Our field crews chart depths and scan the beds of lakes, harbours and rivers, often where no crewed boat can launch. We build our own field equipment and need a small uncrewed sonar boat that follows waypoints and logs its data against satellite position.

1. We need 30 boats a year.
2. Ready to run, antenna included, it must fit a van bay 1,350 mm long, 450 mm wide and 550 mm high.
3. One person carries it: 18 kg at most before extra instruments. The lifting point must take 320 N upward and the towing point 300 N straight ahead.
4. It must carry 2.5 kg of extra instruments.
5. It must run four hours at 1.5 m/s on 21.6 V lithium-ion power, which our chargers serve. Crews must change the pack on the bank without tools.
6. It must turn on the spot and stop under its own power.
7. It must float in 250 mm of water, cope with weed, and stand on flat hard ground without resting on sonar or propulsion.
8. It must carry our transducer: 60 x 150 x 26 mm, 330 g, with six M4 threads in two rows 16 mm apart at 26 mm pitch. Its fore-and-aft tilt must adjust by 10 degrees each way.
9. It works in fresh and salt water, sealed to IP67, and must stay afloat with its equipment space flooded.
10. It needs a clear view of satellites, telemetry over 1 km, and a flashing amber light visible from all round.
11. A switch on the outside must stop propulsion without relying on software.

Our workshop does machining, fabrication, sheet work, printing, woodwork and electronic assembly. Regular suppliers cover castings, mouldings, composites, forgings, extrusions, springs, rubber, coatings and circuit boards.

**Design reasoning**

Stations are millimetres aft of the bow tip.

**1. What the boat has to survive**

I aim at a nominal 14.5 kg, but the group estimates add up to 16.6 kg: hull 9.8, thrusters 0.9, battery on its tray 2.2, deck box and electronics 1.7, sonar 0.5, the rest 1.5. I size on 16.6 kg. The 320 N at the handle is that mass snatched up at 320/(16.6 x 9.81) = 1.97 g. With instruments aboard it is 19.1 kg. Immersion to 1 m puts about 10 kPa on every seal.

**2. One hull, because the equipment needs width**

Two hulls would be steadier. In 450 mm of width, with a 200 mm tunnel, each is only 125 mm wide. Power electronics and sonar could not flank the battery's path, and their leads would cross between hulls. One hull, 400 mm wide and 1,200 mm long, takes them on either side of that path.

With about 0.33 m² of waterplane, averaged over the draught, it sinks 16.6/(1,000 x 0.33) = 50 mm, or 58 mm with instruments.

**3. Folded aluminium plate**

The plating is 2 mm 5052-H32, which welds well and resists salt water. Steel at half the thickness would make the hull 9.8 x 7.9/2.7/2 = 14 kg and the boat about 21 kg, over the limit. A moulded composite hull would need tooling and bonded-in metal for every fitting, and would not carry heat away from the speed controllers.

Bottom, bow facet, aft bilges and aft sides are one plate with five folds. Only the curved bow sides and bow bilges are rolled separately.

**4. Staying afloat when flooded**

A bulkhead at station 480 closes the bow as a tank of about 18 litres. Two foam blocks add 2 x 0.84 litres and the hull metal, once submerged, up to 9.8/2.7 = 3.6 litres. That makes up to 23 litres against 19.1 kg, so she floats, stern low.

Nothing inside the tank needs service. The beacon lead crosses it in a welded conduit, and the eye and beacon screw into blind threads.

**5. Steering without a rudder**

One propeller and a rudder steer only while water flows past, so they cannot turn the boat on the spot. Two reversible thrusters, 230 mm apart, can. At an estimated 39 N each, still to be tested, they give 39 x 0.23 = 9 N m.

An inboard motor needs a rotating seal. A flooded outrunner needs only a cable gland.
- **Motor:** 0.5 N m takes 0.5/0.0367 = 13.6 A. At 21.6 V the speed is (21.6 - 13.6 x 0.58) x 260, about 3,560 rpm; I rate it at 3,500. The controllers are rated 35 A and limited to 18 A.
- **Torque path:** the 76 mm propeller is screwed to the magnet bell, so drive torque bypasses the shaft.
- **Thrust bearing:** going ahead, 39 N on 143 mm² of grooved acetal is 0.27 MPa, at about 2 m/s; going astern, the smaller collar doubles the pressure. That is too much for dry acetal, so water must flush the grooves. Wear needs an endurance test.

**6. Ground, weed and the transducer**

Each 4 mm skeg runs under its thruster as an 18 mm deep shoe, 3 mm clear of the nozzle. The soles are 130 mm below the bottom; the nozzles reach 109 mm. Ashore the boat rests bow down on both skegs and the knee of the bow, with about 20 mm under the level transducer and 10 mm at full tilt.

A raked fin ahead of the transducer leads weed beneath it. The fin is 72 mm deep and the level transducer reaches 67 mm. At full tilt the transducer's low end hangs about 7 mm below the fin.

The cradle turns between the hanger's cheeks, clamped by two M6 screws. Its range is 11.4 degrees each way. A loop in the lead takes up the movement, so the gland stays tight.

**7. A battery that balances the boat and still comes out**

Box and thrusters are aft, so the pack belongs forward, at station 574. A hatch above it would crowd the handle and switch. Instead the pack's tray slides 337 mm aft on two rails until it lies under the hatch. The tray is 116 x 165.5 mm and passes a 122 x 172 mm window. A stay pushes it home, held by one thumb screw.

**8. Lifting, towing and instruments**

The handle is 22 x 1.5 mm tube in 316 stainless steel. At midspan 320 N gives 320 x 259/4/464 = 45 MPa. The tube pulls 17 mm inboard of the screws, so each foot can pry about its toe: at worst 160 x 25/8/2 = 250 N on each of the four M4 screws.

It stands 21 mm ahead of the estimated centre of mass. Moving it back that far would drive its 56 mm backing plates into the ring frame. I accept that the boat hangs about 9 degrees stern down.

At the bow eye, 300 N acts at most 52 mm above deck, and the foot's front edge is 27 mm from the stud. The stud sees 300 x 52/27 = 580 N, or 16 MPa in M8.

Extra instruments screw to the fore deck, between beacon and switch. Two plates 10 mm thick, welded under it, give four blind M4 threads, 280 mm apart across the boat and 60 mm along it. The 2 mm deck alone would give M4 less than three turns and let water in. Four screws close the threads when nothing is mounted.

The plates centre on station 535. There 2.5 kg shifts the centre of mass 2.5 x 183/19.1 = 24 mm forward, nearly under the handle. Its 2.5 x 9.81 x 0.183 = 4.5 N m, against roughly 300 N m per radian, trims her about 0.9 degrees bow down.

**9. Radio above, power below**

An aluminium lid would block satellites, so receivers and autopilot sit in a bought polycarbonate box on deck. The telemetry whip stands on the starboard quarter. Controllers and power board lie on an aluminium tray in the hull, which carries their heat to the frames; sonar module and logger lie opposite.

The beacon has to shine over that box, whose lid is 84 mm high. On a base 24 mm high the box would hide it for about 6 degrees either side of dead astern. Its base is therefore a drum 106 mm high, which holds the whole lens 22 mm above the lid. Over the 688 mm to the lid's far edge, that allows 1.8 degrees of bow-down trim. The arch's 4 mm bar and narrow legs cross the lens without covering it. The lead hangs free inside the drum, so the conduit ends at its floor.

The deck toggle supplies the coils of both drive relays. Off means no drive power, whatever the software does.

Each underwater cable has its own M20 gland, whose tapped hole passes the plug, so leads are made up on the bench. No lead but the pack's own lies in the battery's path.

**10. Making 30 a year**

- Plates and trays: laser cut, folded or rolled. Slots and tabs locate frames and fins for welding.
- Pads, brackets, bosses, shafts and the beacon's drum: milled or turned. Threads in pads, hull bosses and backing plates are tapped after welding.
- Nozzles, propellers, guards, cones and latches: nylon powder printing, which makes vanes and undercuts without tools.
- Handle, eye and conduit: bent.
- Hatch and beacon gaskets: cut from sheet.
- Bought: enclosure, motors, controllers, battery, sonar, radios, switch, antenna, glands, vents and fasteners.

**11. Assembly and service**

1. Put pads, skegs, guard, frames, rails and transom into the shell and weld.
2. Weld backings, eye boss, conduit, coaming and bulkhead to the deck. Fit the deck, then bilges, bow plate and arch.
3. Tap, leak-test and paint.
4. Screw in the eye and the tank's vent, which the beacon will cover. Pass foam, switch and both trays through the hatch.
5. Fit glands, bench-built thrusters and transducer.
6. Fit beacon, handle, box and electronics plate.
7. Slide in the battery; pin on lid and latches.

To change the pack: open two latches, pull one plug, undo the thumb screw, draw the tray back by its stay, unhook the stay and lift.

**12. Check against the brief**

1. 30 a year: not shown. No piece that we make needs a mould, but the hours of welding, printing and fitting per boat must be worked out against the workshop's capacity.
2. Van bay: met; standing bow down, the boat is about 1,235 mm long, 400 mm wide and 500 mm high to the top of the arch.
3. Mass: to be weighed; the estimate is 16.6 kg, above my 14.5 kg aim, and leaves 1.4 kg. Lift and tow: the fittings hold, with 45 MPa in the handle, 250/8.8 = 28 MPa in its screws, 16 MPa in the eye's stud and at most 300 x 42/170 = 74 MPa in its rod; annealed 316 yields at about 205 MPa. But the deck around them must be proof-loaded.
4. Extra 2.5 kg: met for flotation, at 58 mm of the hull's 180 mm, and for its mount, with 25 N on the four threads in the fore deck. Nothing on them may stand higher than the deck box's lid, 84 mm, or it may hide the beacon. Trim and stability with it are to be tested.
5. Four hours: to be tested. Using 90 % of 378 Wh gives 85 W; about 17 W runs electronics, beacon and relays, with converter losses, leaving 68 W for the drives. Pack change without tools: met.
6. Turning and stopping: to be tested.
7. Depth: met, 188 mm loaded. Standing ashore: met on flat ground. Weed: to be tested; the fin does not fully cover a tilted transducer. If weed catches there, the fin must go at least 8 mm deeper, and the skegs with it to keep it off the ground.
8. Transducer: met, 11.4 degrees each way.
9. IP67: to be tested. The lid sponge presses at 14 kPa at 25 % squeeze, a modest margin over 10 kPa. Floating flooded: volume suffices; trim to be tested. There is no bilge pump, only a leak probe. Salt water: to be tested; stainless parts sit in aluminium, and the painted 430 steel rotors can pit. A long soak must show whether paint and thread locker suffice or anodes, which the model lacks, have to be added to the hull, and a thicker coating to the rotors, which plastic insulates from it.
10. Satellite view and 1 km telemetry: to be tested. All-round light: met; the whole lens looks over the deck box until she trims 1.8 degrees bow down.
11. Stop switch: met by the circuit on paper; the relays are not on the modelled power board yet, and are to be tested breaking 18 A.

design.py (build123d, millimetres) builds the pieces and their assembly, and ends with product, the parts list, where each made piece names the folder of its shop programs. Its other words: bodies: what moves as one, the first standing still; joins: how the copies of a body hold; joints: a tree, each at 0 in the pose drawn; after: joints that move first; holds_by: the pair that keeps a setting, or hand, or load; stops: copies that meet at the end of a range; cables: drawn only; order: each copy with the way it comes from, and how far; show: about six seconds of the product at work; bends: pressed aside as the other moves; in_place: wound, tied or threaded where it sits; limbs: a latch, tab or flap that bends as part of its piece; carries: the load of its use; yearly: how many are made in a year; spec: the ratings, loads, sizes and flows of such a product; turn: leaves its place by turning; drives: what moves each axis; tools: tool points with their payload; balances: it walks, flies, swims or balances. Part 1 of 4:

FILE: design.py
"""Autonomous sonar survey boat: a welded aluminium monohull, steered by two ducted thrusters."""

from math import acos, asin, atan2, cos, degrees, hypot, pi, radians, sin, sqrt, tan

from build123d import *


# ---------------------------------------------------------------- hull
# x runs to port, y aft from the bow tip; heights count from the top of the deck.
LENGTH, BEAM, SHOULDER, CHINE = 1200, 400, 470, 117
DEPTH, KEEL_Z = 180, 130  # deck to bottom, and bottom over the soles of the skegs
SKIN, STOUT, BEND_R = 2, 3, 3  # shell plate, heavier plate, inside bend radius
ROOT_GAP = 0.2  # at every welded seam
EDGE_BREAK = 0.3  # on the free edges of deck, arch and skegs
ENTRY, STEM, STEM_FLAT = 33, 36, 16  # half angle of the bow, upright part of the stem, unrolled strip beside it
RAKE, BILGE = 39, 50  # slopes of the bow facet and the bilges
BILGE_LEAD = 30  # the roll axis of the bow bilges leads forward by this much from chine to bottom
BULKHEAD_Y, FRAME_Y = 480, 745
FORE_FLOOR_Y, MAIN_FLOOR_Y, AFT_FLOOR_Y = 582, 884, 1005  # aft faces of the low frames
FRAME_WINDOW, LIMBER_X, LIMBER_R, FLOOR_FLANGE = (300, 112), 80, 8, (336, 48)
TAB_L, TAB_H, HALVING = 30, 24, 14  # the fins' tabs pass the bottom and halve into the frames
BOSS_D, BOSS_SPIGOT, BOSS_IN, PORT_D, PORT_PITCH = 30, 18, 5, 12, 1.5  # weld bosses for the M12 x 1.5 fittings
BOSS_OUT, DRAIN_OUT = 3, 10  # their flanges; the drain's is deeper, for its long plastic thread
DRAIN_AT, VENT_AT = (0, -164), (100, -35)  # x and height
PLUG_HEAD, PLUG_THREAD, PLUG_NECK = (22, 10), 15, (9.7, 3.2)  # drain plug with a DIN 76 undercut
SEAL_T, SEAL_SET = 1.5, 1.25  # sealing washers of plug and vents, free and tightened
GROMMETS, GROMMET_Z, GROMMET_HOLE, GROMMET_NOTCH = {"beacon": 90, "switch": 115}, -16, 10, 6.5
ARCH_W, ARCH_H, ARCH_T, ARCH_R = 392, 131, 4, 5
ARCH_FOOT, ARCH_TOP = (1022, 1108), (1135, 1196)  # front and back edges
ARCH_TAB = 60  # each leg stands in a slot of the deck
SKEG_T, SKEG_NOSE, SKEG_SOLE, SKEG_GAP, SKEG_SHOE, SKEG_HAUNCH = 4, 735, (830, 1160), (896, 1124), 18, 40
FIN_SOLE, FIN_DEPTH, FIN_STOP_H = (570, 594), 72, 55  # the guard ahead of the transducer
BACKING_T, EYE_BACKING = 6, (100, 82)  # plates welded all round under the deck
HANDLE_BACKING, BEACON_BACKING, BACKING_THREAD = (60, 56, 12), (64, 92, 12), 7.5  # tapped blind
INSTRUMENT_Y, INSTRUMENT_SPAN, INSTRUMENT_BACKING = 535, (280, 60), (24, 84, 10)  # threads for extra instruments, and the plates that hold them

# ---------------------------------------------------------------- deck fittings
EYE_Y, EYE_ROD, EYE_SPAN, EYE_H, EYE_FOOT_T, EYE_COLLAR = 142, 12, 42, 64, 10, 16
EYE_STUD, EYE_THREAD, EYE_BOSS = (8, 24), 16, (24, 16)
HANDLE_Y, HANDLE_D, HANDLE_WALL, HANDLE_H = 697, 22, 1.5, 47
HANDLE_GRIP, HANDLE_R, HANDLE_SLOPE, FOOT_T, FOOT_EDGE_R = 90, 100, 45, 4, 2
FOOT_SCREWS, FOOT_SINK = [(17, -11), (17, 11)], 4.5  # from the middle of the tube's end; radius of their countersinks
SWITCH_Y, SWITCH_HOLE, SWITCH_LEAN, SWITCH_PIVOT = 606, 12.2, 12, 9
SWITCH_FLAT = 5.3  # on its bush, so that it cannot turn while the boot is tightened
LEVER_D, LEVER_L, BOOT_DOME = 4.6, 23, 8.5
ANTENNA_AT, ANTENNA_H, SMA_D = (-160, 1080), 141, 6.35
BEACON_Y, BEACON_RIM, BEACON_BASE_H, LENS_TOP, BEACON_H = 319, 132, 106, 133, 138  # the base is a drum that lifts the lens over the deck box
BEACON_RIM_H, BEACON_RIM_R, BEACON_BELT_Z, BEACON_CONE, BEACON_CONE_Z = 8, 4, 90, (123, 115), 97  # the belt takes the lens screws
LENS_D, LENS_FOOT_D, LENS_FOOT_H, BEACON_SCREW_Z, CAP_D, CAP_EDGE = 108, 113, 4, 94, 109, 2
LENS_PLAY, LENS_GROOVE, CAP_SPIGOT, CAP_PLAY = 0.2, (1.2, 2.2), 4, 0.4
LENS_POCKET = (3.2, 2.9)  # blind, for the tips of the screws
LENS_BORE, LENS_SINK, BEACON_FLOOR, BEACON_SEAL_Z, LENS_RING, LENS_CORD = 98, 17.8, 6, 90.3, 105, 1.5  # the lens sinks that far into the drum
BEACON_GASKET_T, BEACON_SEAT, BEACON_FOOT_D = 2, 1.35, 100  # sponge ring, free and squeezed, round the foot that lands on the deck
BEACON_BOLT_SPAN, TANK_VENT_AT, TANK_VENT_HOLE = (40, 64), (0, 30), 22  # the bow tank breathes into the beacon
CONDUIT_D, CONDUIT_WALL, CONDUIT_LEG, CONDUIT_R = 16, 1.5, 24, 40  # takes the beacon's lead through the bow tank
LAMP_POST_R, LAMP_POST_H, LAMP_BOARD_D, LED_R, LEDS = 16, 50, 92, 32, 12  # each post is two spacers of that height
LED_H, FOCUS, REFLECTOR_WALL = 1, 5, 2.5
BEACON_CABLE_HOLE, LAMP_STUD = 16.5, 6

# ---------------------------------------------------------------- deck box
BOX_Y, LID_W, LID_L, LID_TOP, BOX_WALL = 936, 195, 255, 84, 3
BOX_W, BOX_L, BOX_CORNER = 190, 250, 6
COAMING_H, HATCH_GASKET_T, BOX_Z = 10, 3, 12
RIM_Z, RIM_LIP, LID_GAP, LID_FLANGE_Z, RIM_OUT = 50.5, 45, 1.4, 60, 6.5
HATCH, HATCH_CORNER, BOX_FLOOR, SPACER_D = (150, 210), 14, 4, 9
HATCH_SCREWS = [(sx * 83.5, sy * 80) for sx in (-1, 1) for sy in (-1, 0, 1)] + [(sx * 42, sy * 113.5) for sx in (-1, 1) for sy in (-1, 1)]
GROOVE_Z, LID_GASKET_T, TONGUE_Z = 58, 6, 53.9
PIN_D, PIN_L, PIN_FITTED, PIN_EYE = 3, 45, 3.1, 3.3  # coiled spring pins, 3.25 when free, and the eyes that turn on them
HINGE_X, HINGE_Z, HINGE_Y, KNUCKLE_R, KNUCKLE_W = -110, 52, 60, 5, 24
LID_OPEN = 163.25  # the lid lies back on the leg of the arch
LATCH_X, LATCH_Z, LATCH_Y, LATCH_W, LUG_W, LUG_R = 106, 64, 73, 45, 28, 4
LATCH_OUT, LATCH_TIP_Z = 8.5, 19
SEAL_TAB, SEAL_EYE = (20, 30), (111, 0)
BARB, BARB_X, BARB_FLANK, DRAW_RAMP = 0.9, 105, 30, 15  # bead under each catch, its flank, and the ramp on the hook that draws the lid down
LID_TRAVEL, LATCH_BACK, HOOK_ROOT, HOOK_FLEX = 0.5, 3, -14, 5  # the lid stops before the hook is over the bead, so the back of the latch must spring
WAVE_WASHER, WAVE_GAP = (3.2, 7, 0.5), 0.7  # on each side of a lug, so that an open latch stays out
PLAY = 0.3  # between plastic pieces that move
SHELF_Z, SHELF_T, SHELF, SHELF_SCREWS = 30, 4, (180, 240), (166, 226)
SHELF_WINDOW, SHELF_WINDOW_Y = (122, 172), -15  # the pack lifts out through it

# ---------------------------------------------------------------- thrusters
# In a thruster's own frame z runs aft from the lip of the nozzle, x up and y to port.
THRUSTER_X, THRUSTER_Y = 115, 1010
NOZZLE_R, THROAT_R, NOZZLE_L, MOUNT_R = 48, 39, 52, 51
LIP_R, LIP_OUT, LIP_IN = 45.5, 5, 15  # crest of the inlet's lip, and how far aft it runs out on the outside and in the throat
HUB_R, HUB_FRONT, HUB_BACK, GUARD_FRONT, NOSE_TIP, TAIL_ROOT, TAIL_TIP = 21, -3, 6, -16, -40, 43.5, 80
ARM_ANGLES, ARM_FOOT_R, ARM_FOOT_W, ARM_SCREW_Z, ARM_SEAT, ARM_LEAD_IN = (45, 135, 225, 315), 44, 9, 8, 13, 0.5
TUBE_D, TUBE_SHOULDER, TUBE_FLAT, TUBE_ENDS = 12, 16, 5.4, (-4, 29)
BUSH_D, BUSH_L, BUSH_FLANGE, BUSH_FLANGE_T, BUSH_PRESS = 8, 8, 16, 2, 0.08
WATER_GROOVE = (1.5, 0.8)  # two across each thrust face
SHAFT_D, SHAFT_PLAY, SHAFT_ENDS, SHAFT_FLAT, END_PLAY = 6, 0.15, (-13.5, 37), 2.5, 0.15  # the bushes close by 0.06 when pressed and by 0.03 when wet
SHAFT_SEAT, SHAFT_PRESS, SHAFT_FLAT_L = 5, 0.08, 4
STATOR_D, STATOR_ENDS, BELL_D, BELL_ENDS, BELL_WALL = 29, (10, 28), 36, (9, 37), 4
COLLAR_D, COLLAR_BORE, COLLAR_L = 13, 5.9, 7
PROP_R, PROP_PITCH, PROP_ENDS, BLADES, BLADE_Z, PROP_SCREW_R = 38, 64, (7.5, 40), 3, 27, 10
COOLING_R, COOLING_D = 12, 4
BLADE_ROWS = [(13, 24, 3.6), (22, 31, 3.2), (29, 35, 2.6), (35, 31, 2.2), (39, 20, 2)]  # radius, chord, thickness
MOUNT_SCREWS = [(y, z) for y in (-9.5, 9.5) for z in (17, 36)]
MOUNT_SINK = 3.6  # radius of the countersinks for M3
NOSE_SCREW_Y, NOSE_SCREW_Z, LEAD_X, LEAD_D = 14.5, -19, 11.5, 6
PAD_T, PAD_W, PAD_ENDS, PAD_GLAND, PAD_SCREW_SPAN, PAD_SCREW_X = 4, 40, (-94, 100), -76, (-50, 88), 11
PAD_BOSSES, PAD_BOSS_H, PAD_BOSS_R, PAD_RIM, PAD_THREAD = [(-91, -43), (79, 97)], 8, 6, 3, 8.3  # two bosses stand up through the bottom plate
GLAND_D, GLAND_THREAD, GLAND_RING, GLAND_GROOVE = 20, 12, (21, 2), (2.7, 1.5)  # M20 x 1.5, whose core hole passes the plugs
BRACKET_T, BRACKET_W, BRACKET_ENDS = 6, 40, (-60, 98)
BRACKET_WINDOWS = [(-16, 46), (62, 30)]  # middle and length

# ---------------------------------------------------------------- sonar
SONAR_Y, SONAR_SIZE = 690, (60, 150, 26)
ISOLATOR_T, HANGER_W, HANGER_WEB, PIVOT_DROP = 2, 58, (40, 160), 18
CHEEK_L, CHEEK_DROP, CHEEK_CORNER = 62, 12, 5
CRADLE_DROP, CRADLE_L, CRADLE_EAR, CRADLE_PLAY = 17, 70, 9, 0.3  # the tilt screws draw the cheeks across the play
SONAR_SCREWS = [(x, y) for x in (-8, 8) for y in (-26, 0, 26)]
SONAR_LEAD_X = -10  # the lead leaves the transducer's tail off centre, so that it passes its own rise to the gland
SLACK_R, SLACK_Y = 24, 140  # a level loop of the lead in the transducer's lee takes up the tilt: its radius, and its middle aft of the pivot

# ---------------------------------------------------------------- inside the hull
BATTERY, BATTERY_Y, BATTERY_LEADS, BATTERY_LOOP = (100, 140, 75), 574, (40, 30), (84, 20, 11)
STRAP_Y, STRAP_W, STRAP_T, BATTERY_MAT_T = 45, 25, 1.2, 2
RAIL, RAIL_WALL, RAIL_X, RAIL_Z, RAIL_OPEN_Y = 8, 2, 60.5, -143, 838  # channel, its back and underside; aft of that station it is open above
SLIDE_PLAY, BATTERY_STOP, BATTERY_TAIL = 0.5, (84, 18), (30, 92)  # the battery tray: its end stops, and the width and reach of its tail
STAY_W, STAY_TONGUE, STAY_SLOT, STAY_HOOK, STAY_RISE, STAY_SLOPE, STAY_FOOT = 20, 12, 5, 82, 12, 30, 24
STAY_SCREW, CLINCH_M4 = (0, 848), (5.4, 7.9, 2)
TRAY, TRAY_TABS, TRAY_TAB, TRAY_SCREWS = (110, 198), (87, 143), (24, 6), [(68, 846), (68, 868)]  # one on each side of the rails
TRAY_NOTCH, TRAY_NOTCH_X = (770, 832), {1: 73, -1: 95}  # the leads cross the boat under the rails
BOARD, BOARD_T, BOARD_AT, STANDOFF_D, STANDOFF_H = (96, 130), 1.6, (123, 817), 4.2, 10
BOARD_HOLE = 3.2
BOARD_SCREWS = [*[(x, y) for x in (-43, 43) for y in (-60, 60)], (-43, 14), (8.5, -8)]
BATTERY_SOCKET = (-28, 33, 90)  # XT90, lying with its mouth inboard: x, y, angle
POWER_SOCKETS = {"port": (26.5, -8, 180), "starboard": (-5.5, -8, 180)}  # XT60
DRIVE_FUSES = {"port": (34, 42), "starboard": (2, 42)}
HEADERS = {"beacon": (-14, -56, 0, 3), "logger": (-43, -27, 90, 4), "sonar": (-43, -45, 90, 5), "autopilot": (-43, -4, 90, 6),
           "switch": (28.5, -56, 0, 7)}  # JST XH: x, y, angle, ways; no two alike
ESC, ESC_AT, ESC_EARS = (32, 52, 14), [(143, 914), (90, 914)], 42
ESC_LEAD_Y, ESC_SIGNAL_Y, ESC_MOTOR_Y, ESC_EAR_T = -20, -4, 18, 3
FOAM, FOAM_Y, FOAM_TOP = (70, 200, 60), 880, -12
PROBE, PROBE_AT = (14, 20, 4), (36, 1030)
CLIP_BASE, CLIP_W, CLIP_T, CLIP_ROOM, CLIP_PAD_T = 19, 10, 1.5, (10, 4), 1
CLIPS = {"beacon": (GROMMETS["beacon"], 530, 0), "switch": (55, SWITCH_Y + 20, 90)}  # under the deck: x, y, angle

# ---------------------------------------------------------------- electronic units
# Middle, angle and size of each unit, and its sockets: face, place along that face, ways.
# Sonar module and logger lie on the starboard tray; the others on the electronics plate, from the middle of the box.
UNITS = {
    "sonar": ((-138, 795, 180), (60, 90, 26), {"transducer": ("inboard", 10, 6), "power": ("inboard", -12, 5), "data": ("inboard", -33, 4)}),
    "logger": ((-138, 893, 180), (60, 92, 26), {"data": ("inboard", 28, 4), "power": ("inboard", 3, 4), "autopilot": ("inboard", -27, 4)}),
    "autopilot": ((17, 96, -90), (44, 90, 14), {"gnss": ("top", -38, 6), "radio": ("top", -27, 4), "receiver": ("top", -16, 4), "power": ("top", -4, 6),
                                                "starboard": ("top", 8, 2), "port": ("top", 18, 2), "logger": ("top", 28, 4), "leak": ("top", 38, 2)}),
    "gnss": ((-54, 96, 0), (46, 46, 15), {"autopilot": ("top", 12, 6)}),
    "radio": ((-76, -10, 0), (28, 54, 11), {"autopilot": ("top", -14, 4)}),
    "receiver": ((76, -20, 0), (20, 36, 10), {"autopilot": ("top", -7, 4)}),
}
ON_TRAY, UNIT_SCREWS, RADIO_SMA = ("sonar", "logger"), (48, 70), (6, 12)
CABLE_SLOT_X, CABLE_SLOT_W, CABLE_SLOTS = 70, 9, {1: (62, 102), -1: (40, 66)}  # beside the window of the electronics plate
PLUG_IN, PLUG_OUT, HEADER_H = 4, 5, 7  # JST XH
XT_W, XT_T, XT_H, XT_IN, XT_OUT, XT_PITCH = 15.6, 8.2, 15, 8, 9, 7.2  # XT60
XT90_W, XT90_T, XT90_L, XT90_PITCH, XT90_PINS = 21, 10.3, 20, 10.9, -4.7
MOTOR_PLUG_W = 14

CLEAR = {3: 3.4, 4: 4.5, 5: 5.5, 6: 6.6}  # clearance holes by screw size
WIDE = 5  # for M4, where a cut pattern meets a welded one
PITCH = {3: 0.5, 4: 0.7, 5: 0.8, 6: 1, 8: 1.25}
SIDES = (1, -1)  # port, starboard

# ---------------------------------------------------------------- worked out from the above
DECK_Z = KEEL_Z + DEPTH
FLOOR = SKIN - DEPTH  # top of the bottom plate
HALF_IN = BEAM / 2 - SKIN
CHINE_IN = -CHINE + SKIN * tan(radians(90 - BILGE) / 2)
KEEL_IN = HALF_IN - (CHINE_IN - FLOOR) / tan(radians(BILGE))
STEM_CENTRE = Vector(0, BEND_R + SKIN)
BOW_WAY, BOW_OUT = Vector(sin(radians(ENTRY)), cos(radians(ENTRY))), Vector(cos(radians(ENTRY)), -sin(radians(ENTRY)))
ROLL_START, ROLL_END = STEM_CENTRE + BOW_OUT * BEND_R + BOW_WAY * STEM_FLAT, Vector(HALF_IN, SHOULDER - ROOT_GAP)
BOW_R = (ROLL_END - ROLL_START).length ** 2 / (2 * (ROLL_START - ROLL_END).dot(BOW_OUT))
BOW_CENTRE = ROLL_START - BOW_OUT * BOW_R
HANDLE_FOOT_X = (HANDLE_GRIP / 2 + HANDLE_R * sin(radians(HANDLE_SLOPE))
                 + (HANDLE_H - FOOT_T - HANDLE_R * (1 - cos(radians(HANDLE_SLOPE)))) / tan(radians(HANDLE_SLOPE)))
THRUSTER_Z = -DEPTH - PAD_T - BRACKET_T - MOUNT_R
PAD_MIDDLE = sum(PAD_SCREW_SPAN) / 2
PAD_SCREWS = [(x, y - PAD_MIDDLE) for x in (-PAD_SCREW_X, PAD_SCREW_X) for y in PAD_SCREW_SPAN]
HANGER_Z = -DEPTH - PAD_T - ISOLATOR_T
SONAR_GLAND_Y = SONAR_Y + PAD_MIDDLE - PAD_GLAND
PAD_AT = [*[Pos(side * THRUSTER_X, THRUSTER_Y + PAD_MIDDLE) for side in SIDES], Pos(0, SONAR_Y) * Rot(0, 0, 180)]
SKEGS = [side * THRUSTER_X for side in SIDES]
FLOOR_TOP, FLANGE_Y = RAIL_Z + RAIL, MAIN_FLOOR_Y - FLOOR_FLANGE[1]
BATTERY_TRAY_Z = RAIL_Z + RAIL_WALL + STOUT  # its top
BATTERY_Z = BATTERY_TRAY_Z + BATTERY_MAT_T
BATTERY_STOP_Y = BATTERY[1] / 2 + SLIDE_PLAY + STOUT  # outer faces of the tray's end stops, from the middle of the pack
BATTERY_TRAVEL = AFT_FLOOR_Y - SKIN - BATTERY_TAIL[1] - BATTERY_Y  # aft along the rails, until it stands under the hatch
# The tabs of the fins: front edge, length and height.
SKEG_TABS = [(y, TAB_L, TAB_H) for y in (SKEG_NOSE, SKEG_GAP[0] - TAB_L, LENGTH - TAB_L)]
FIN_TABS = [(BULKHEAD_Y, BATTERY_Y - BATTERY_STOP_Y - BULKHEAD_Y, FIN_STOP_H), (FIN_SOLE[1] - TAB_L, TAB_L, TAB_H)]
CONDUIT_Z, CONDUIT_END = BEACON_FLOOR - CONDUIT_LEG - CONDUIT_R, BULKHEAD_Y + STOUT - BEACON_Y
SONAR_TILT = degrees(asin((CRADLE_DROP - CHEEK_CORNER) / hypot(CHEEK_L / 2 - CHEEK_CORNER, CHEEK_DROP - CHEEK_CORNER))
                     - atan2(CHEEK_DROP - CHEEK_CORNER, CHEEK_L / 2 - CHEEK_CORNER))  # the transducer meets the hanger's cheeks
ROTOR_SEAT_Z = TUBE_ENDS[1] + BUSH_FLANGE_T + END_PLAY
COLLAR_Z = TUBE_ENDS[0] - BUSH_FLANGE_T - END_PLAY - COLLAR_L / 2
LAMP_BOARD_Z = BEACON_FLOOR + 2 * LAMP_POST_H

UP = (Align.CENTER, Align.CENTER, Align.MIN)
DOWN = (Align.CENTER, Align.CENTER, Align.MAX)
STANDING = (Align.CENTER, Align.MIN)


def corners(size):
    return [(sx * size[0] / 2, sy * size[1] / 2) for sx in (-1, 1) for sy in (-1, 1)]


def ring(radius, count, start=0):
    return [(radius * cos(radians(start + 360 * k / count)), radius * sin(radians(start + 360 * k / count))) for k in range(count)]


def rake_z(y):
    """Height of the inner face of the bow facet at a station."""
    return -STEM - y * tan(radians(RAKE)) + SKIN / cos(radians(RAKE))


def rake_y(z):
    return (rake_z(0) - z) / tan(radians(RAKE))


def breadth(y):
    """Half breadth inside the bow plate at a station."""
    if y < ROLL_START.Y:
        return ROLL_START.X - (ROLL_START.Y - y) * tan(radians(ENTRY))
    return BOW_CENTRE.X + sqrt(BOW_R ** 2 - (y - BOW_CENTRE.Y) ** 2)


BILGE_RUN = Vector(KEEL_IN - breadth(SHOULDER + BILGE_LEAD), -BILGE_LEAD, FLOOR - CHINE_IN)


def skin_point(y, z):
    """The point on the inside of the port bow plating at a station and a height."""
    down = max(0, (z - CHINE_IN) / BILGE_RUN.Z)
    return Vector(breadth(y - down * BILGE_RUN.Y) + down * BILGE_RUN.X, y, z)


def rake_point(z):
    return skin_point(rake_y(z), z)


def folded(plane, points, thickness, radius=BEND_R):
    """Section of a folded sheet, from the corners of its middle line."""
    with BuildSketch(plane) as section:
        with BuildLine():
            FilletPolyline(*points, radius=radius + thickness / 2)
        trace(line_width=thickness)
    return section.sketch


def turned(points):
    """Half section of a round piece, from (radius, z) corners."""
    with BuildSketch(Plane.XZ) as section:
        Polygon(*points, align=None)
    return section.sketch


def band(z, size, corner, outer, inner=None):
    """A rounded rectangle grown by outer, less the same grown by inner."""
    with BuildSketch(Plane.XY.offset(z)) as plan:
        RectangleRounded(size[0] + 2 * outer, size[1] + 2 * outer, corner + outer)
        if inner is not None:
            RectangleRounded(size[0] + 2 * inner, size[1] + 2 * inner, corner + inner, mode=Mode.SUBTRACT)
    return plan.sketch


# ================================================================ hull
def bow_plan(out):
    """Plan of the bow, that far outside the inner face of its plate, closed across the shoulder."""
    root = STEM_CENTRE + BOW_OUT * (BEND_R + out)
    start = ROLL_START + BOW_OUT * out
    end = ROLL_END + (ROLL_END - BOW_CENTRE).normalized() * out
    with BuildSketch() as plan:
        with BuildLine():
            RadiusArc((0, SKIN - out), root, -(BEND_R + out))
            Line(root, start)
            RadiusArc(start, end, -(BOW_R + out))
            Polyline(*([end] if out else []), ROLL_END, (0, ROLL_END.Y))
            mirror(about=Plane.YZ)
        make_face()
    return plan.sketch


def hull_section(y):
    """What a frame at that station fills, less the root gap."""
    side = [(KEEL_IN, FLOOR), (HALF_IN, CHINE_IN), (HALF_IN, -SKIN)]
    with BuildSketch(Plane.XZ.offset(-y)) as section:
        Polygon(*side, *[(-x, z) for x, z in reversed(side)], align=None)
        offset(amount=-ROOT_GAP / 2, kind=Kind.INTERSECTION)
        fillet(section.vertices().filter_by(lambda v: v.Y < -CHINE / 2), BEND_R)
    return section.sketch


def pad_bosses(play=0):
    with BuildSketch() as plan:
        for start, end in PAD_BOSSES:
            with Locations((0, (start + end) / 2 - PAD_MIDDLE)):
                RectangleRounded(PAD_W - 2 * PAD_RIM + play, end - start + play, PAD_BOSS_R + play / 2)
    return plan.sketch


def tab_slots(*fins):
    """Slots in the foot of a frame, which halve into the tabs of the fins."""
    with BuildSketch(Plane.XZ) as slots, Locations(*[(x, -DEPTH) for x in fins]):
        Rectangle(SKEG_T + ROOT_GAP, HALVING + ROOT_GAP, align=STANDING)
    return slots.sketch


def limber_holes():
    with BuildSketch(Plane.XZ) as holes, Locations((-LIMBER_X, FLOOR), (LIMBER_X, FLOOR)):
        Circle(LIMBER_R)
    return holes.sketch


def rail_notches(lane=True):
    """Seats of both battery rails; with the lane between them, the battery tray passes."""
    with BuildSketch(Plane.XZ) as notches:
        with Locations(*[(side * (RAIL_X - RAIL / 2), RAIL_Z) for side in SIDES]):
            Rectangle(RAIL + ROOT_GAP, 2 * RAIL, align=STANDING)
        if lane:
            with Locations((0, RAIL_Z)):
                Rectangle(2 * RAIL_X, 2 * RAIL, align=STANDING)
    return notches.sketch


def fin_tabs(tabs, frames):
    """Side view of a fin's tabs, notched for the frames that cross them; z = 0 is the underside of the hull."""
    with BuildSketch(Plane.YZ) as side:
        for y, length, height in tabs:
            with Locations((y + length / 2, 0)):
                Rectangle(length, height, align=STANDING)
        with Locations(*[(y - SKIN / 2, HALVING) for y in frames]):
            Rectangle(SKIN + ROOT_GAP, TAB_H, align=STANDING, mode=Mode.SUBTRACT)
    return side.sketch


HANDLE_SCREWS = [(side * (HANDLE_FOOT_X + x), HANDLE_Y + y) for side in (-1, 1) for x, y in FOOT_SCREWS]
FLANGE_NUTS = [STAY_SCREW, *[(side * x, y) for side in SIDES for x, y in TRAY_SCREWS]]
BEACON_BOLTS = corners(BEACON_BOLT_SPAN)
INSTRUMENT_SCREWS = [(x, INSTRUMENT_Y + y) for x, y in corners(INSTRUMENT_SPAN)]
LAMP_POSTS = ring(LAMP_POST_R, 3, 270)


def make_deck():
    with BuildPart() as deck:
        with BuildSketch():
            add(bow_plan(SKIN))
            with Locations((0, (ROLL_END.Y - SKIN + LENGTH) / 2)):
                Rectangle(BEAM - 2 * ROOT_GAP, LENGTH - ROLL_END.Y + SKIN)
            with Locations((0, (SHOULDER + LENGTH) / 2)):
                Rectangle(BEAM, LENGTH - SHOULDER)
            with Locations((0, BOX_Y)):
                RectangleRounded(*HATCH, HATCH_CORNER, mode=Mode.SUBTRACT)
            with Locations(*[(side * (ARCH_W - ARCH_T) / 2, sum(ARCH_FOOT) / 2) for side in SIDES]):
                Rectangle(ARCH_T + ROOT_GAP, ARCH_TAB + ROOT_GAP, mode=Mode.SUBTRACT)
            with Locations((0, SWITCH_Y)):
                Circle(SWITCH_HOLE / 2, mode=Mode.SUBTRACT)
                with Locations((0, SWITCH_FLAT + ROOT_GAP / 2)):
                    Rectangle(SWITCH_HOLE, SKIN, align=STANDING)
        extrude(amount=-SKIN)
        with Locations((0, EYE_Y)):
            Hole((EYE_COLLAR + ROOT_GAP) / 2)
        with Locations((0, BEACON_Y)):
            Hole((CONDUIT_D + ROOT_GAP) / 2)
            with Locations(TANK_VENT_AT):
                Hole(TANK_VENT_HOLE / 2)
            with Locations(*BEACON_BOLTS):
                Hole(CLEAR[4] / 2)
        with Locations(*HANDLE_SCREWS, *INSTRUMENT_SCREWS):
            Hole(CLEAR[4] / 2)
        with Locations(ANTENNA_AT):
            Hole(6.5 / 2)  # SMA bulkhead, 1/4-36
    return deck.part


def make_shell():
    """Bottom, bow facet, aft bilges and aft sides, folded from one plate."""
    half = SKIN / 2
    keel, chine = KEEL_IN + half * tan(radians(BILGE) / 2), CHINE_IN - half * tan(radians(90 - BILGE) / 2)
    side = [(keel, FLOOR - half), (HALF_IN + half, chine), (HALF_IN + half, -SKIN)]
    knee = rake_point(FLOOR)
    knee_back = BEND_R * tan(radians(RAKE) / 2)
    knee_half = knee.X - 2 * ROOT_GAP
    flat_half = KEEL_IN - BEND_R * tan(radians(BILGE) / 2)
    facet = Plane((0, knee.Y, FLOOR), x_dir=(1, 0, 0), z_dir=(0, sin(radians(RAKE)), cos(radians(RAKE))))
    tip_z = rake_z(STEM_CENTRE.Y)
    edge = [facet.to_local_coords(rake_point(z)) - Vector(ROOT_GAP, 0) for z in ((FLOOR + CHINE_IN) / 2, CHINE_IN, (CHINE_IN + tip_z) / 2, tip_z)]
    with BuildPart() as shell:
        extrude(folded(Plane.XZ.offset(-SHOULDER), [(-x, z) for x, z in reversed(side)] + side, SKIN), amount=LENGTH - SHOULDER, dir=(0, 1, 0))
        with BuildSketch(Plane.XY.offset(FLOOR)):
            with BuildLine():
                near, mid, far = [skin_point(y, FLOOR) - Vector(ROOT_GAP, 0, FLOOR) for y in (knee.Y + 2 * knee_back, (knee.Y + SHOULDER) / 2, SHOULDER - BEND_R)]
                Polyline((0, knee.Y + knee_back), (knee_half, knee.Y + knee_back), near)
                ThreePointArc(near, mid, far)
                Polyline(far, (flat_half, SHOULDER), (0, SHOULDER))
                mirror(about=Plane.YZ)
            make_face()
        extrude(amount=SKIN, dir=(0, 0, -1))
        with BuildSketch(Plane.XZ.offset(-knee.Y - knee_back)):
            with Locations((0, FLOOR - half)):
                Rectangle(2 * knee_half, SKIN)
        revolve(axis=Axis((0, knee.Y + knee_back, FLOOR + BEND_R), (-1, 0, 0)), revolution_arc=RAKE)
        with BuildSketch(facet):
            with BuildLine():
                Line((0, -knee_back), (knee_half, -knee_back))
                ThreePointArc((knee_half, -knee_back), *[(p.X, p.Y) for p in edge[:2]])
                ThreePointArc(*[(p.X, p.Y) for p in edge[1:]])
                Line((edge[-1].X, edge[-1].Y), (0, edge[-1].Y))
                mirror(about=Plane.YZ)
            make_face()
        extrude(amount=SKIN, dir=-facet.z_dir)
        with BuildSketch(Plane.XY.offset(FLOOR)):  # seats of the pads and slots for the fins
            with Locations(*PAD_AT):
                add(pad_bosses(ROOT_GAP))
            for fins, tabs in ((SKEGS, SKEG_TABS), ([0], FIN_TABS)):
                for y, length, _ in tabs:
                    with Locations(*[(x, y + length / 2) for x in fins]):
                        Rectangle(SKEG_T + ROOT_GAP, length + ROOT_GAP)
        extrude(amount=-SKIN, mode=Mode.SUBTRACT)
    return shell.part


def make_bow_plate():
    """Both bow sides in one plate: rolled, then folded at the stem."""
    top_z, foot_z = rake_z(STEM_CENTRE.Y), CHINE_IN + ROOT_GAP / 2
    edge = [rake_point(z) for z in (top_z, (top_z + foot_z) / 2, foot_z)]
    outward = Vector(edge[1].X - BOW_CENTRE.X, edge[1].Y - BOW_CENTRE.Y).normalized()
    face = Plane((edge[1].X, edge[1].Y, 0), x_dir=(-outward.Y, outward.X, 0), z_dir=outward)
    cut = [(p.X, p.Y + ROOT_GAP) for p in map(face.to_local_coords, edge)]
    with BuildPart() as plate:
        with BuildSketch(Plane.XY.offset(foot_z)):
            add(bow_plan(SKIN))
            add(bow_plan(0), mode=Mode.SUBTRACT)
            split(bisect_by=Plane.YZ)
        extrude(amount=-SKIN - foot_z, dir=(0, 0, 1))
        with BuildSketch(face):
            with BuildLine():
                ThreePointArc(*cut)
                Polyline(cut[2], (cut[2][0], -DEPTH), (cut[0][0] - STEM_FLAT, -DEPTH), (cut[0][0] - STEM_FLAT, cut[0][1]), cut[0])
            make_face()
        extrude(amount=STEM_FLAT, both=True, mode=Mode.SUBTRACT)
        mirror(about=Plane.YZ)
    return plate.part


def make_port_bilge():
    """The rolled strip between the bow's chine and the bottom."""
    knee, corner = rake_point(FLOOR), rake_point(CHINE_IN)
    chine = [skin_point(y, CHINE_IN) for y in (corner.Y, (corner.Y + SHOULDER) / 2, SHOULDER)]
    keel = [skin_point(y, FLOOR) for y in (SHOULDER, (knee.Y + SHOULDER) / 2, knee.Y)]
    across = Plane(chine[1], x_dir=BILGE_RUN.cross(Vector(0, 0, 1)), z_dir=BILGE_RUN)
    a, b, c = [Vector(p.X, p.Y) for p in map(across.to_local_coords, (chine[0], chine[1], keel[0]))]
    roll = Edge.make_three_point_arc(a, b, c)
    face = Plane(chine[1], x_dir=BILGE_RUN, z_dir=BILGE_RUN.cross(keel[0] - chine[0]))
    flat = lambda points: [(p.X, p.Y) for p in map(face.to_local_coords, points)]
    with BuildPart() as bilge:
        with BuildSketch(across):
            with Locations(roll.arc_center):
                Circle(roll.radius + SKIN)
                Circle(roll.radius, mode=Mode.SUBTRACT)
        extrude(amount=SHOULDER, both=True)
        with BuildSketch(face):
            with BuildLine():
                ThreePointArc(*flat(chine))
                Line(*flat([chine[2], keel[0]]))
                ThreePointArc(*flat(keel))
                ThreePointArc(*flat([knee, rake_point((FLOOR + CHINE_IN) / 2), corner]))
            make_face()
            offset(amount=-ROOT_GAP / 2, kind=Kind.INTERSECTION)
        extrude(amount=CHINE / 2, both=True, mode=Mode.INTERSECT)
    return bilge.part


def make_starboard_bilge():
    with BuildPart() as bilge:
        add(make_port_bilge().mirror(Plane.YZ))
    return bilge.part


def make_transom():
    with BuildPart() as transom:
        extrude(hull_section(0), amount=SKIN, dir=(0, -1, 0))
        extrude(tab_slots(*SKEGS), amount=SKIN, both=True, mode=Mode.SUBTRACT)
        with Locations(Plane.XZ), Locations(DRAIN_AT, VENT_AT):
            Hole((BOSS_SPIGOT + ROOT_GAP) / 2)
    return transom.part


def make_bulkhead():  # shuts off the bow as a buoyancy tank
    with BuildPart() as bulkhead:
        extrude(hull_section(0), amount=SKIN, dir=(0, -1, 0))
        with Locations(Plane.XZ), Locations((0, CONDUIT_Z)):
            Hole((CONDUIT_D + ROOT_GAP) / 2)
    return bulkhead.part


def make_ring_frame():
    with BuildPart() as frame:
        extrude(hull_section(0), amount=SKIN, dir=(0, -1, 0))
        with BuildSketch(Plane.XZ):
            with Locations((0, FLOOR_TOP)):
                RectangleRounded(*FRAME_WINDOW, 30, align=STANDING)
            with Locations(*[(side * x, RAIL_Z) for side in SIDES for x in TRAY_TABS]):  # for the tabs of both trays
                Rectangle(TRAY_TAB[0] + 2 * SLIDE_PLAY, STOUT + ROOT_GAP, align=STANDING)
            with Locations(*[(x, GROMMET_Z) for x in GROMMETS.values()]):  # open to the window, so that no plug has to pass a grommet
                Circle(GROMMET_HOLE / 2)
                Rectangle(GROMMET_NOTCH, GROMMET_HOLE, align=(Align.CENTER, Align.MAX))
        extrude(amount=SKIN, both=True, mode=Mode.SUBTRACT)
        for cut in (limber_holes(), tab_slots(*SKEGS), rail_notches()):
            extrude(cut, amount=SKIN, both=True, mode=Mode.SUBTRACT)
    return frame.part


def floor_with(*cuts):
    with BuildPart() as floor:
        extrude(hull_section(0), amount=SKIN, dir=(0, -1, 0))
        split(bisect_by=Plane.XY.offset(FLOOR_TOP), keep=Keep.BOTTOM)
        for cut in (limber_holes(), *cuts):
            extrude(cut, amount=SKIN, both=True, mode=Mode.SUBTRACT)
    return floor.part


def make_fore_floor():  # carries the pack and the heel of the sonar guard
    return floor_with(tab_slots(0), rail_notches())


def make_aft_floor():  # backs the thrusters' pads, and stops the battery tray under the hatch
    return floor_with(rail_notches(lane=False))


def make_main_floor():  # takes the skegs' side load; the rails and both trays lie on its flange
    width, length = FLOOR_FLANGE
    with BuildPart() as floor:
        extrude(folded(Plane.YZ, [(-SKIN / 2, -DEPTH), (-SKIN / 2, RAIL_Z - SKIN / 2), (-length, RAIL_Z - SKIN / 2)], SKIN), amount=width / 2, both=True)
        extrude(hull_section(0), amount=length, both=True, mode=Mode.INTERSECT)
        for cut in (limber_holes(), tab_slots(*SKEGS)):
            extrude(cut, amount=SKIN, both=True, mode=Mode.SUBTRACT)
        with Locations((0, -MAIN_FLOOR_Y, RAIL_Z)), Locations(*FLANGE_NUTS):
            Hole(CLINCH_M4[0] / 2, SKIN)
    return floor.part


def make_port_rail():  # the origin is on its back, at the bulkhead
    length, covered = AFT_FLOOR_Y - BULKHEAD_Y, RAIL_OPEN_Y - BULKHEAD_Y
    with BuildPart() as rail:
        with BuildSketch(Plane.XZ):
            Rectangle(RAIL, RAIL, align=(Align.MAX, Align.CENTER))
            with Locations((-RAIL_WALL, 0)):
                Rectangle(RAIL, RAIL - 2 * RAIL_WALL, align=(Align.MAX, Align.CENTER), mode=Mode.SUBTRACT)
        extrude(amount=-length)
        with Locations((0, covered, RAIL / 2 - RAIL_WALL)):
            Box(RAIL, length, RAIL_WALL, align=(Align.MAX, Align.MIN, Align.MIN), mode=Mode.SUBTRACT)
    return rail.part


def make_starboard_rail():
    with BuildPart() as rail:
        add(make_port_rail().mirror(Plane.YZ))
    return rail.part


def make_arch():
    x, z, knee = (ARCH_W - ARCH_T) / 2, ARCH_H - ARCH_T / 2, ARCH_H - ARCH_T - ARCH_R
    with BuildPart() as arch:
        extrude(folded(Plane.XZ.offset(-ARCH_FOOT[0]), [(-x, -SKIN), (-x, z), (x, z), (x, -SKIN)], ARCH_T, ARCH_R), amount=ARCH_TOP[1] - ARCH_FOOT[0], dir=(0, 1, 0))
        with BuildSketch(Plane.YZ):
            Polygon((ARCH_FOOT[0], 0), (ARCH_FOOT[1], 0), (ARCH_TOP[1], knee), (ARCH_TOP[1], ARCH_H), (ARCH_TOP[0], ARCH_H), (ARCH_TOP[0], knee), align=None)
            with Locations((sum(ARCH_FOOT) / 2, -SKIN)):
                Rectangle(ARCH_TAB, SKIN, align=STANDING)
        extrude(amount=BEAM, both=True, mode=Mode.INTERSECT)
    return arch.part


def make_skeg():  # runs under its thruster and up to the transom, so that it grounds first at any trim
    with BuildPart() as skeg:
        with BuildSketch(Plane.YZ) as side:
            Polygon((SKEG_NOSE, 0), (SKEG_SOLE[0], -KEEL_Z), (SKEG_SOLE[1], -KEEL_Z), (LENGTH, 0), align=None)
            fillet(side.vertices().group_by(Axis.Y)[0], 30)
            with Locations((sum(SKEG_GAP) / 2, 0)):
                RectangleRounded(SKEG_GAP[1] - SKEG_GAP[0], 2 * (KEEL_Z - SKEG_SHOE), SKEG_HAUNCH, mode=Mode.SUBTRACT)
        extrude(amount=SKEG_T / 2, both=True)
        extrude(fin_tabs(SKEG_TABS, (FRAME_Y, MAIN_FLOOR_Y, LENGTH)), amount=SKEG_T / 2, both=True)
    return skeg.part


def make_sonar_guard():  # a raked fin that leads weed, logs and stones under the transducer; its front tab stops the battery tray
    with BuildPart() as fin:
        with BuildSketch(Plane.YZ) as side:
            Polygon((BULKHEAD_Y, 0), (FIN_SOLE[0], -FIN_DEPTH), (FIN_SOLE[1], -FIN_DEPTH), (FIN_SOLE[1], 0), align=None)
            fillet(side.vertices().group_by(Axis.Y)[0], 10)
        extrude(amount=SKEG_T / 2, both=True)
        extrude(fin_tabs(FIN_TABS, [FORE_FLOOR_Y]), amount=SKEG_T / 2, both=True)
    return fin.part


def boss_with(flange):
    with BuildPart() as boss:
        Cylinder(BOSS_D / 2, flange, align=UP)
        Cylinder(BOSS_SPIGOT / 2, BOSS_IN, align=DOWN)
        chamfer(boss.edges().group_by(Axis.Z)[0], 0.5)
        Hole(PORT_D / 2)  # M12 x 1.5
    return boss.part


def make_weld_boss():  # for the hull's vent
    return boss_with(BOSS_OUT)


def make_drain_boss():
    return boss_with(DRAIN_OUT)


def make_mounting_pad():  # carries a thruster or the transducer
    with BuildPart() as pad:
        with BuildSketch(), Locations((0, sum(PAD_ENDS) / 2 - PAD_MIDDLE)):
            RectangleRounded(PAD_W, PAD_ENDS[1] - PAD_ENDS[0], PAD_BOSS_R + PAD_RIM)
        extrude(amount=-PAD_T)
        extrude(pad_bosses(), amount=PAD_BOSS_H)
        with Locations((0, 0, -PAD_T)), Locations(*PAD_SCREWS):
            Cylinder(2.5, PAD_THREAD, align=UP, mode=Mode.SUBTRACT)  # M5, blind so that no water gets in
        with Locations((0, PAD_GLAND - PAD_MIDDLE)):
            Hole(GLAND_D / 2)  # M20 x 1.5
    return pad.part


def make_eye_backing():
    with BuildPart() as plate:
        with BuildSketch():
            RectangleRounded(*EYE_BACKING, 12)
        extrude(amount=-BACKING_T)
        Hole((EYE_COLLAR + ROOT_GAP) / 2)
    return plate.part


def make_eye_boss():  # its spigot passes backing and deck; z = 0 is the top of the deck
    with BuildPart() as boss:
        Cylinder(EYE_COLLAR / 2, SKIN + BACKING_T, align=DOWN)
        chamfer(boss.edges().group_by(Axis.Z)[-1], 0.5)
        with Locations((0, 0, -SKIN - BACKING_T)):
            Cylinder(EYE_BOSS[0] / 2, EYE_BOSS[1], align=DOWN)
        Hole(EYE_STUD[0] / 2, EYE_THREAD)  # M8, blind so that the tank stays shut
    return boss.part


def make_handle_backing():
    with BuildPart() as plate:
        with BuildSketch():
            RectangleRounded(*HANDLE_BACKING[:2], 10)
        extrude(amount=-HANDLE_BACKING[2])
        with Locations(*FOOT_SCREWS):
            Hole(2, BACKING_THREAD)  # M4
    return plate.part


def make_instrument_backing():
    with BuildPart() as plate:
        with BuildSketch():
            RectangleRounded(*INSTRUMENT_BACKING[:2], 10)
        extrude(amount=-INSTRUMENT_BACKING[2])
        with Locations((0, -INSTRUMENT_SPAN[1] / 2), (0, INSTRUMENT_SPAN[1] / 2)):
            Hole(2, BACKING_THREAD)  # M4
    return plate.part


def make_beacon_backing():
    with BuildPart() as plate:
        with BuildSketch():
            RectangleRounded(*BEACON_BACKING[:2], 10)
        extrude(amount=-BEACON_BACKING[2])
        Hole((CONDUIT_D + ROOT_GAP) / 2)
        with Locations(TANK_VENT_AT):
            Hole(PORT_D / 2)  # M12 x 1.5
        with Locations(*BEACON_BOLTS):
            Hole(2, BACKING_THREAD)  # M4
    return plate.part


def make_conduit():  # its upper end is the pilot of the beacon's base
    knee = CONDUIT_Z + CONDUIT_R
    with BuildPart() as tube:
        with BuildLine(Plane.YZ):
            Line((0, BEACON_FLOOR), (0, knee))
            TangentArc((0, knee), (CONDUIT_R, CONDUIT_Z), tangent=(0, -1))
            Line((CONDUIT_R, CONDUIT_Z), (CONDUIT_END, CONDUIT_Z))
        with BuildSketch(Plane.XY.offset(BEACON_FLOOR)):
            Circle(CONDUIT_D / 2)
            Circle(CONDUIT_D / 2 - CONDUIT_WALL, mode=Mode.SUBTRACT)
        sweep()
    return tube.part


def make_battery_tray():  # slides in the rails with the pack strapped to it; z = 0 is its top
    y, flat = BATTERY_STOP_Y - STOUT / 2, BATTERY_STOP_Y - STOUT - BEND_R
    with BuildPart() as tray:
        extrude(folded(Plane.YZ, [(-y, BATTERY_STOP[1]), (-y, -STOUT / 2), (y, -STOUT / 2), (y, BATTERY_STOP[1])], STOUT), amount=BATTERY_STOP[0] / 2, both=True)
        with Locations((0, flat)):  # the aft stop is parted for the tail
            Box(BATTERY_TAIL[0] + 2 * STOUT, BATTERY[1], BATTERY[2], align=(Align.CENTER, Align.MIN, Align.CENTER), mode=Mode.SUBTRACT)
        with BuildSketch():
            RectangleRounded(2 * (RAIL_X - RAIL_WALL - SLIDE_PLAY), 2 * flat, 5)
            RectangleRounded(*BATTERY_TAIL, 5, align=STANDING)
        extrude(amount=-STOUT)
        with BuildSketch():
            with Locations(*corners((BATTERY[0] + STOUT, 2 * STRAP_Y))):
                SlotOverall(STRAP_W + 6, STOUT, rotation=90)
            with Locations((0, STAY_HOOK)):
                Rectangle(STAY_TONGUE + 2 * SLIDE_PLAY, STAY_SLOT, align=STANDING)
        extrude(amount=-STOUT, mode=Mode.SUBTRACT)
    return tray.part


def make_battery_stay():
    """Hooks into the tail of the battery tray, pushes it home and pulls it back; z = 0 lies on the main floor."""
    hook, low, high, shoulder = BATTERY_Y + STAY_HOOK + STOUT / 2, STOUT / 2, STOUT / 2 + STAY_RISE, BATTERY_TRAY_Z - RAIL_Z
    run = STAY_RISE / tan(radians(STAY_SLOPE))
    with BuildPart() as stay:
        extrude(folded(Plane.YZ, [(hook, shoulder), (hook, high), (FLANGE_Y - run, high), (FLANGE_Y, low), (FLANGE_Y + STAY_FOOT, low)], STOUT), amount=STAY_W / 2, both=True)
        fillet(stay.edges().filter_by(Axis.Z).group_by(Axis.Y)[-1], 5)
        with Locations((0, hook, shoulder)):
            Box(STAY_TONGUE, STOUT, STOUT + 1, align=DOWN)
        with BuildSketch(), Locations(STAY_SCREW):
            SlotCenterToCenter(3, CLEAR[4], rotation=90)
        extrude(amount=STOUT, mode=Mode.SUBTRACT)
    return stay.part


def make_battery_mat():
    with BuildPart() as mat:
        with BuildSketch():
            RectangleRounded(BATTERY[0] - 8, BATTERY[1] - 10, 5)
        extrude(amount=BATTERY_MAT_T)
    return mat.part


ESC_SCREWS = [(x + way * ESC_EARS / 2, y) for x, y in ESC_AT for way in (-1, 1)]
STANDOFFS = [(BOARD_AT[0] + x, BOARD_AT[1] + y) for x, y in BOARD_SCREWS]
TRAY_UNIT_SCREWS = [(UNITS[name][0][0] + x, UNITS[name][0][1] + y) for name in ON_TRAY for x, y in corners(UNIT_SCREWS)]


def tray_plan(side):
    """Two tabs go into the ring frame, two screws into the main floor."""
    inner = RAIL_X + 2 * SLIDE_PLAY
    with BuildSketch() as plan:
        with Locations((side * (inner + TRAY[0] / 2), FRAME_Y)):
            RectangleRounded(*TRAY, 5, align=STANDING)
        with Locations(*[(side * x, FRAME_Y) for x in TRAY_TABS]):
            RectangleRounded(TRAY_TAB[0], 2 * TRAY_TAB[1], 2)
        with Locations((0, TRAY_NOTCH[0])):
            RectangleRounded(2 * TRAY_NOTCH_X[side], TRAY_NOTCH[1] - TRAY_NOTCH[0], 5, align=STANDING, mode=Mode.SUBTRACT)
        with Locations(*[(side * x, y) for x, y in TRAY_SCREWS]):
            Circle(WIDE / 2, mode=Mode.SUBTRACT)
    return plan.sketch


def make_equipment_tray():  # to port; also the heat sink of the speed controllers
    with BuildPart() as tray:
        extrude(tray_plan(1), amount=STOUT)
        with Locations(*STANDOFFS):
            Hole(STANDOFF_D / 2)  # self-clinching standoffs
        with Locations(*ESC_SCREWS):
            Hole(1.5)  # M3
    return tray.part


def make_sonar_tray():  # to starboard
    with BuildPart() as tray:
        extrude(tray_plan(-1), amount=STOUT)
        with Locations(*[Location((x, y, 0), (180, 0, 0)) for x, y in TRAY_UNIT_SCREWS]):
            CounterSinkHole(CLEAR[3] / 2, MOUNT_SINK, counter_sink_angle=90)
    return tray.part

def make_power_board():
    with BuildPart() as board:
        with BuildSketch():
            Rectangle(*BOARD)
        extrude(amount=BOARD_T)
        with Locations(*BOARD_SCREWS):
            Hole(BOARD_HOLE / 2)
        with Locations(*[Location((x, y), angle) for x, y, angle in POWER_SOCKETS.values()]), GridLocations(XT_PITCH, 0, 2, 1):
            Hole(4.5 / 2)  # pins of the XT60
        with Locations(Location(BATTERY_SOCKET[:2], BATTERY_SOCKET[2]) * Pos(0, XT90_PINS)), GridLocations(XT90_PITCH, 0, 2, 1):
            Hole(3.8 / 2)  # pins of the XT90
        with Locations(*DRIVE_FUSES.values()):
            Hole(2.4 / 2)  # pegs of the fuse holders
    return board.part


def make_flotation_block():  # closed-cell flotation
    with BuildPart() as block:
        Box(*FOAM, align=DOWN)
    return block.part


def make_drain_plug():  # knurled head, M12 x 1.5
    with BuildPart() as plug:
        revolve(turned([(0, PLUG_HEAD[1]), (PLUG_HEAD[0] / 2, PLUG_HEAD[1]), (PLUG_HEAD[0] / 2, 0), (PLUG_NECK[0] / 2, 0),
                        (PLUG_NECK[0] / 2, -PLUG_NECK[1]), (PORT_D / 2, -PLUG_NECK[1]), (PORT_D / 2, 1.1 - PLUG_THREAD), (PORT_D / 2 - 1.1, -PLUG_THREAD), (0, -PLUG_THREAD)]), axis=Axis.Z)
    return plug.part


# ================================================================ deck fittings
def make_bow_eye():
    knee = EYE_H - (EYE_SPAN + EYE_ROD) / 2
    with BuildPart() as eye:
        with BuildLine(Plane.YZ):
            Line((-EYE_SPAN / 2, EYE_FOOT_T), (-EYE_SPAN / 2, knee))
            ThreePointArc((-EYE_SPAN / 2, knee), (0, knee + EYE_SPAN / 2), (EYE_SPAN / 2, knee))
            Line((EYE_SPAN / 2, knee), (EYE_SPAN / 2, EYE_FOOT_T))
        with BuildSketch(Plane.XY.offset(EYE_FOOT_T)), Locations((0, -EYE_SPAN / 2)):
            Circle(EYE_ROD / 2)
        sweep()
    return eye.part


def make_eye_foot():
    """Closes the eye below and carries its stud, so that the eye screws in from outside."""
    with BuildPart() as foot:
        with BuildSketch():
            SlotCenterToCenter(EYE_SPAN, EYE_ROD, rotation=90)
            Circle(EYE_COLLAR / 2)
        extrude(amount=EYE_FOOT_T)
        Hole(EYE_STUD[0] / 2)  # M8
    return foot.part


def make_handle():
    slope = radians(HANDLE_SLOPE)
    knee = (HANDLE_GRIP / 2 + HANDLE_R * sin(slope), HANDLE_H - HANDLE_R * (1 - cos(slope)))
    with BuildPart() as handle:
        with BuildLine(Plane.XZ):
            Line((0, HANDLE_H), (HANDLE_GRIP / 2, HANDLE_H))
            RadiusArc((HANDLE_GRIP / 2, HANDLE_H), knee, HANDLE_R)
            PolarLine(knee, 2 * HANDLE_D, -HANDLE_SLOPE)
        with BuildSketch(Plane.YZ), Locations((0, HANDLE_H)):
            Circle(HANDLE_D / 2)
            Circle(HANDLE_D / 2 - HANDLE_WALL, mode=Mode.SUBTRACT)
        sweep()
        split(bisect_by=Plane.XY.offset(FOOT_T))
        mirror(about=Plane.YZ)
    return handle.part


def make_handle_foot():
    heel_r, toe_r = HANDLE_D / 2 + 3, 8
    with BuildPart() as foot:
        with BuildSketch():
            with BuildLine():
                toe, heel = Vector(FOOT_SCREWS[1]), Vector(-5, 0)
                lean = atan2(toe.Y, toe.X - heel.X) + acos((heel_r - toe_r) / (toe - heel).length)
                out = Vector(cos(lean), sin(lean))
                RadiusArc((heel.X - heel_r, 0), heel + out * heel_r, heel_r)
                Line(heel + out * heel_r, toe + out * toe_r)
                RadiusArc(toe + out * toe_r, toe + Vector(toe_r, 0), toe_r)
                Line(toe + Vector(toe_r, 0), (toe.X + toe_r, 0))
                mirror(about=Plane.XZ)
            make_face()
        extrude(amount=FOOT_T, dir=(0, 0, 1))
        fillet(foot.edges().group_by(Axis.Z)[-1], FOOT_EDGE_R)
        with Locations((0, 0, FOOT_T)):
            Hole(CLEAR[4] / 2)  # vents the tube while it is welded
            with Locations(*FOOT_SCREWS):
                CounterSinkHole(CLEAR[4] / 2, FOOT_SINK, counter_sink_angle=90)
    return foot.part


def radial(z, radius, angle):
    """A place on an upright round face, with its z pointing outward."""
    return Rot(0, 0, angle) * Pos(radius, 0, z) * Rot(0, 90, 0)


BEACON_SCREW_R = BEACON_CONE[0] / 2
BEACON_SCREWS = [radial(BEACON_SCREW_Z, BEACON_SCREW_R, angle) for angle in (270, 30, 150)]
LENS_END = BEACON_BASE_H - LENS_SINK


def make_beacon_base():
    rim, bore = BEACON_RIM / 2, LENS_D / 2
    with BuildPart() as base:
        with BuildSketch(Plane.XZ) as section:
            Polygon((BEACON_CABLE_HOLE / 2, 0), (BEACON_FOOT_D / 2, 0), (BEACON_FOOT_D / 2, BEACON_SEAT), (rim, BEACON_SEAT),
                    (rim, BEACON_RIM_H), (BEACON_CONE[1] / 2, BEACON_RIM_H), (BEACON_CONE[1] / 2, BEACON_BELT_Z - 4), (BEACON_SCREW_R, BEACON_BELT_Z), (BEACON_SCREW_R, BEACON_CONE_Z),
                    (BEACON_CONE[1] / 2, BEACON_BASE_H), (bore + 0.6, BEACON_BASE_H), (bore, BEACON_BASE_H - 1.2), (bore, BEACON_FLOOR), (BEACON_CABLE_HOLE / 2, BEACON_FLOOR), align=None)
            fillet(section.vertices().filter_by(lambda v: v.X == rim and v.Y == BEACON_RIM_H), BEACON_RIM_R)
        revolve(axis=Axis.Z)
        with Locations((0, 0, BEACON_FLOOR)):
            with Locations(*BEACON_BOLTS):
                Hole(CLEAR[4] / 2)
            with Locations(*LAMP_POSTS):
                Hole(1.5)  # M3
            with Locations(TANK_VENT_AT):
                Hole(TANK_VENT_HOLE / 2)
        with Locations(*BEACON_SCREWS):
            Hole(1.5, 10)  # M3
    return base.part


def make_beacon_lens():
    seat, step = (LENS_D - LENS_PLAY) / 2, BEACON_BASE_H + LENS_FOOT_H
    root, low, high = LENS_D / 2 - LENS_GROOVE[0], BEACON_SEAL_Z - LENS_GROOVE[1] / 2, BEACON_SEAL_Z + LENS_GROOVE[1] / 2
    pocket, depth = LENS_POCKET[0] / 2, BEACON_SCREW_R - seat + LENS_POCKET[1]
    with BuildPart() as lens:
        revolve(turned([(LENS_BORE / 2, LENS_END), (seat - 0.8, LENS_END), (seat, LENS_END + 0.8), (seat, low), (root, low), (root, high), (seat, high),
                        (seat, BEACON_BASE_H), (LENS_FOOT_D / 2, BEACON_BASE_H), (LENS_FOOT_D / 2, step), (LENS_D / 2, step), (LENS_D / 2, LENS_TOP), (LENS_BORE / 2, LENS_TOP)]), axis=Axis.Z)
        drill = revolve(turned([(0, 0), (pocket, 0), (pocket, -depth), (0, -depth - 0.6 * pocket)]), axis=Axis.Z, mode=Mode.PRIVATE)
        with Locations(*BEACON_SCREWS):
            add(drill, mode=Mode.SUBTRACT)
    return lens.part


CAP_CROWN = BEACON_H - LENS_TOP - CAP_EDGE
CAP_DOME_R = ((CAP_D / 2) ** 2 + CAP_CROWN ** 2) / (2 * CAP_CROWN)


def make_beacon_cap():
    rim, spigot = CAP_D / 2, (LENS_BORE - CAP_PLAY) / 2
    with BuildPart() as cap:
        with BuildSketch(Plane.XZ):
            with BuildLine():
                Polyline((0, BEACON_H), (0, LENS_TOP - CAP_SPIGOT), (spigot, LENS_TOP - CAP_SPIGOT), (spigot, LENS_TOP), (rim, LENS_TOP), (rim, LENS_TOP + CAP_EDGE))
                RadiusArc((0, BEACON_H), (rim, LENS_TOP + CAP_EDGE), CAP_DOME_R)
            make_face()
        revolve(axis=Axis.Z)
    return cap.part


def make_reflector():
    """A mirror-coated parabola with the LEDs on its focus sends their light out level; fins give each a cell of its own."""
    root, height = LED_R - FOCUS, LENS_TOP - CAP_SPIGOT - 0.5 - LAMP_BOARD_Z - BOARD_T
    rim = root + (height - LED_H) ** 2 / (4 * FOCUS)
    parabola = lambda back: [(root - back, LED_H), (root - back, (LED_H + height) / 2), (rim - back, height)]
    with BuildPart() as reflector:
        with BuildSketch(Plane.XZ):
            with BuildLine():
                Bezier(*parabola(0))
                Line((rim, height), (rim - REFLECTOR_WALL, height))
                Bezier(*parabola(REFLECTOR_WALL))
                Polyline((root - REFLECTOR_WALL, LED_H), (root - REFLECTOR_WALL, 0), (root, 0), (root, LED_H))
            make_face()
        revolve(axis=Axis.Z)
        revolve(turned([(9, 0), (root - 1, 0), (root - 1, 2), (9, 2)]), axis=Axis.Z)
        with BuildSketch(Plane.XZ):
            with BuildLine():
                Bezier(*parabola(REFLECTOR_WALL / 2))
                Polyline((rim - REFLECTOR_WALL / 2, height), (rim - REFLECTOR_WALL / 2, LED_H), (root - REFLECTOR_WALL / 2, LED_H))
            make_face()
        fin = extrude(amount=0.75, both=True, mode=Mode.PRIVATE)
        with PolarLocations(0, LEDS):
            add(fin)
        with Locations(*LAMP_POSTS):
            Hole(CLEAR[3] / 2)
    return reflector.part


def make_lamp_board():
    with BuildPart() as board:
        Cylinder(LAMP_BOARD_D / 2, BOARD_T, align=UP)
        with Locations(*LAMP_POSTS):
            Hole(BOARD_HOLE / 2)
    return board.part


def make_beacon_gasket():
    with BuildPart() as gasket:
        Cylinder(BEACON_RIM / 2 - 2, BEACON_GASKET_T, align=UP)
        Hole(BEACON_FOOT_D / 2 + 0.5)
    return gasket.part
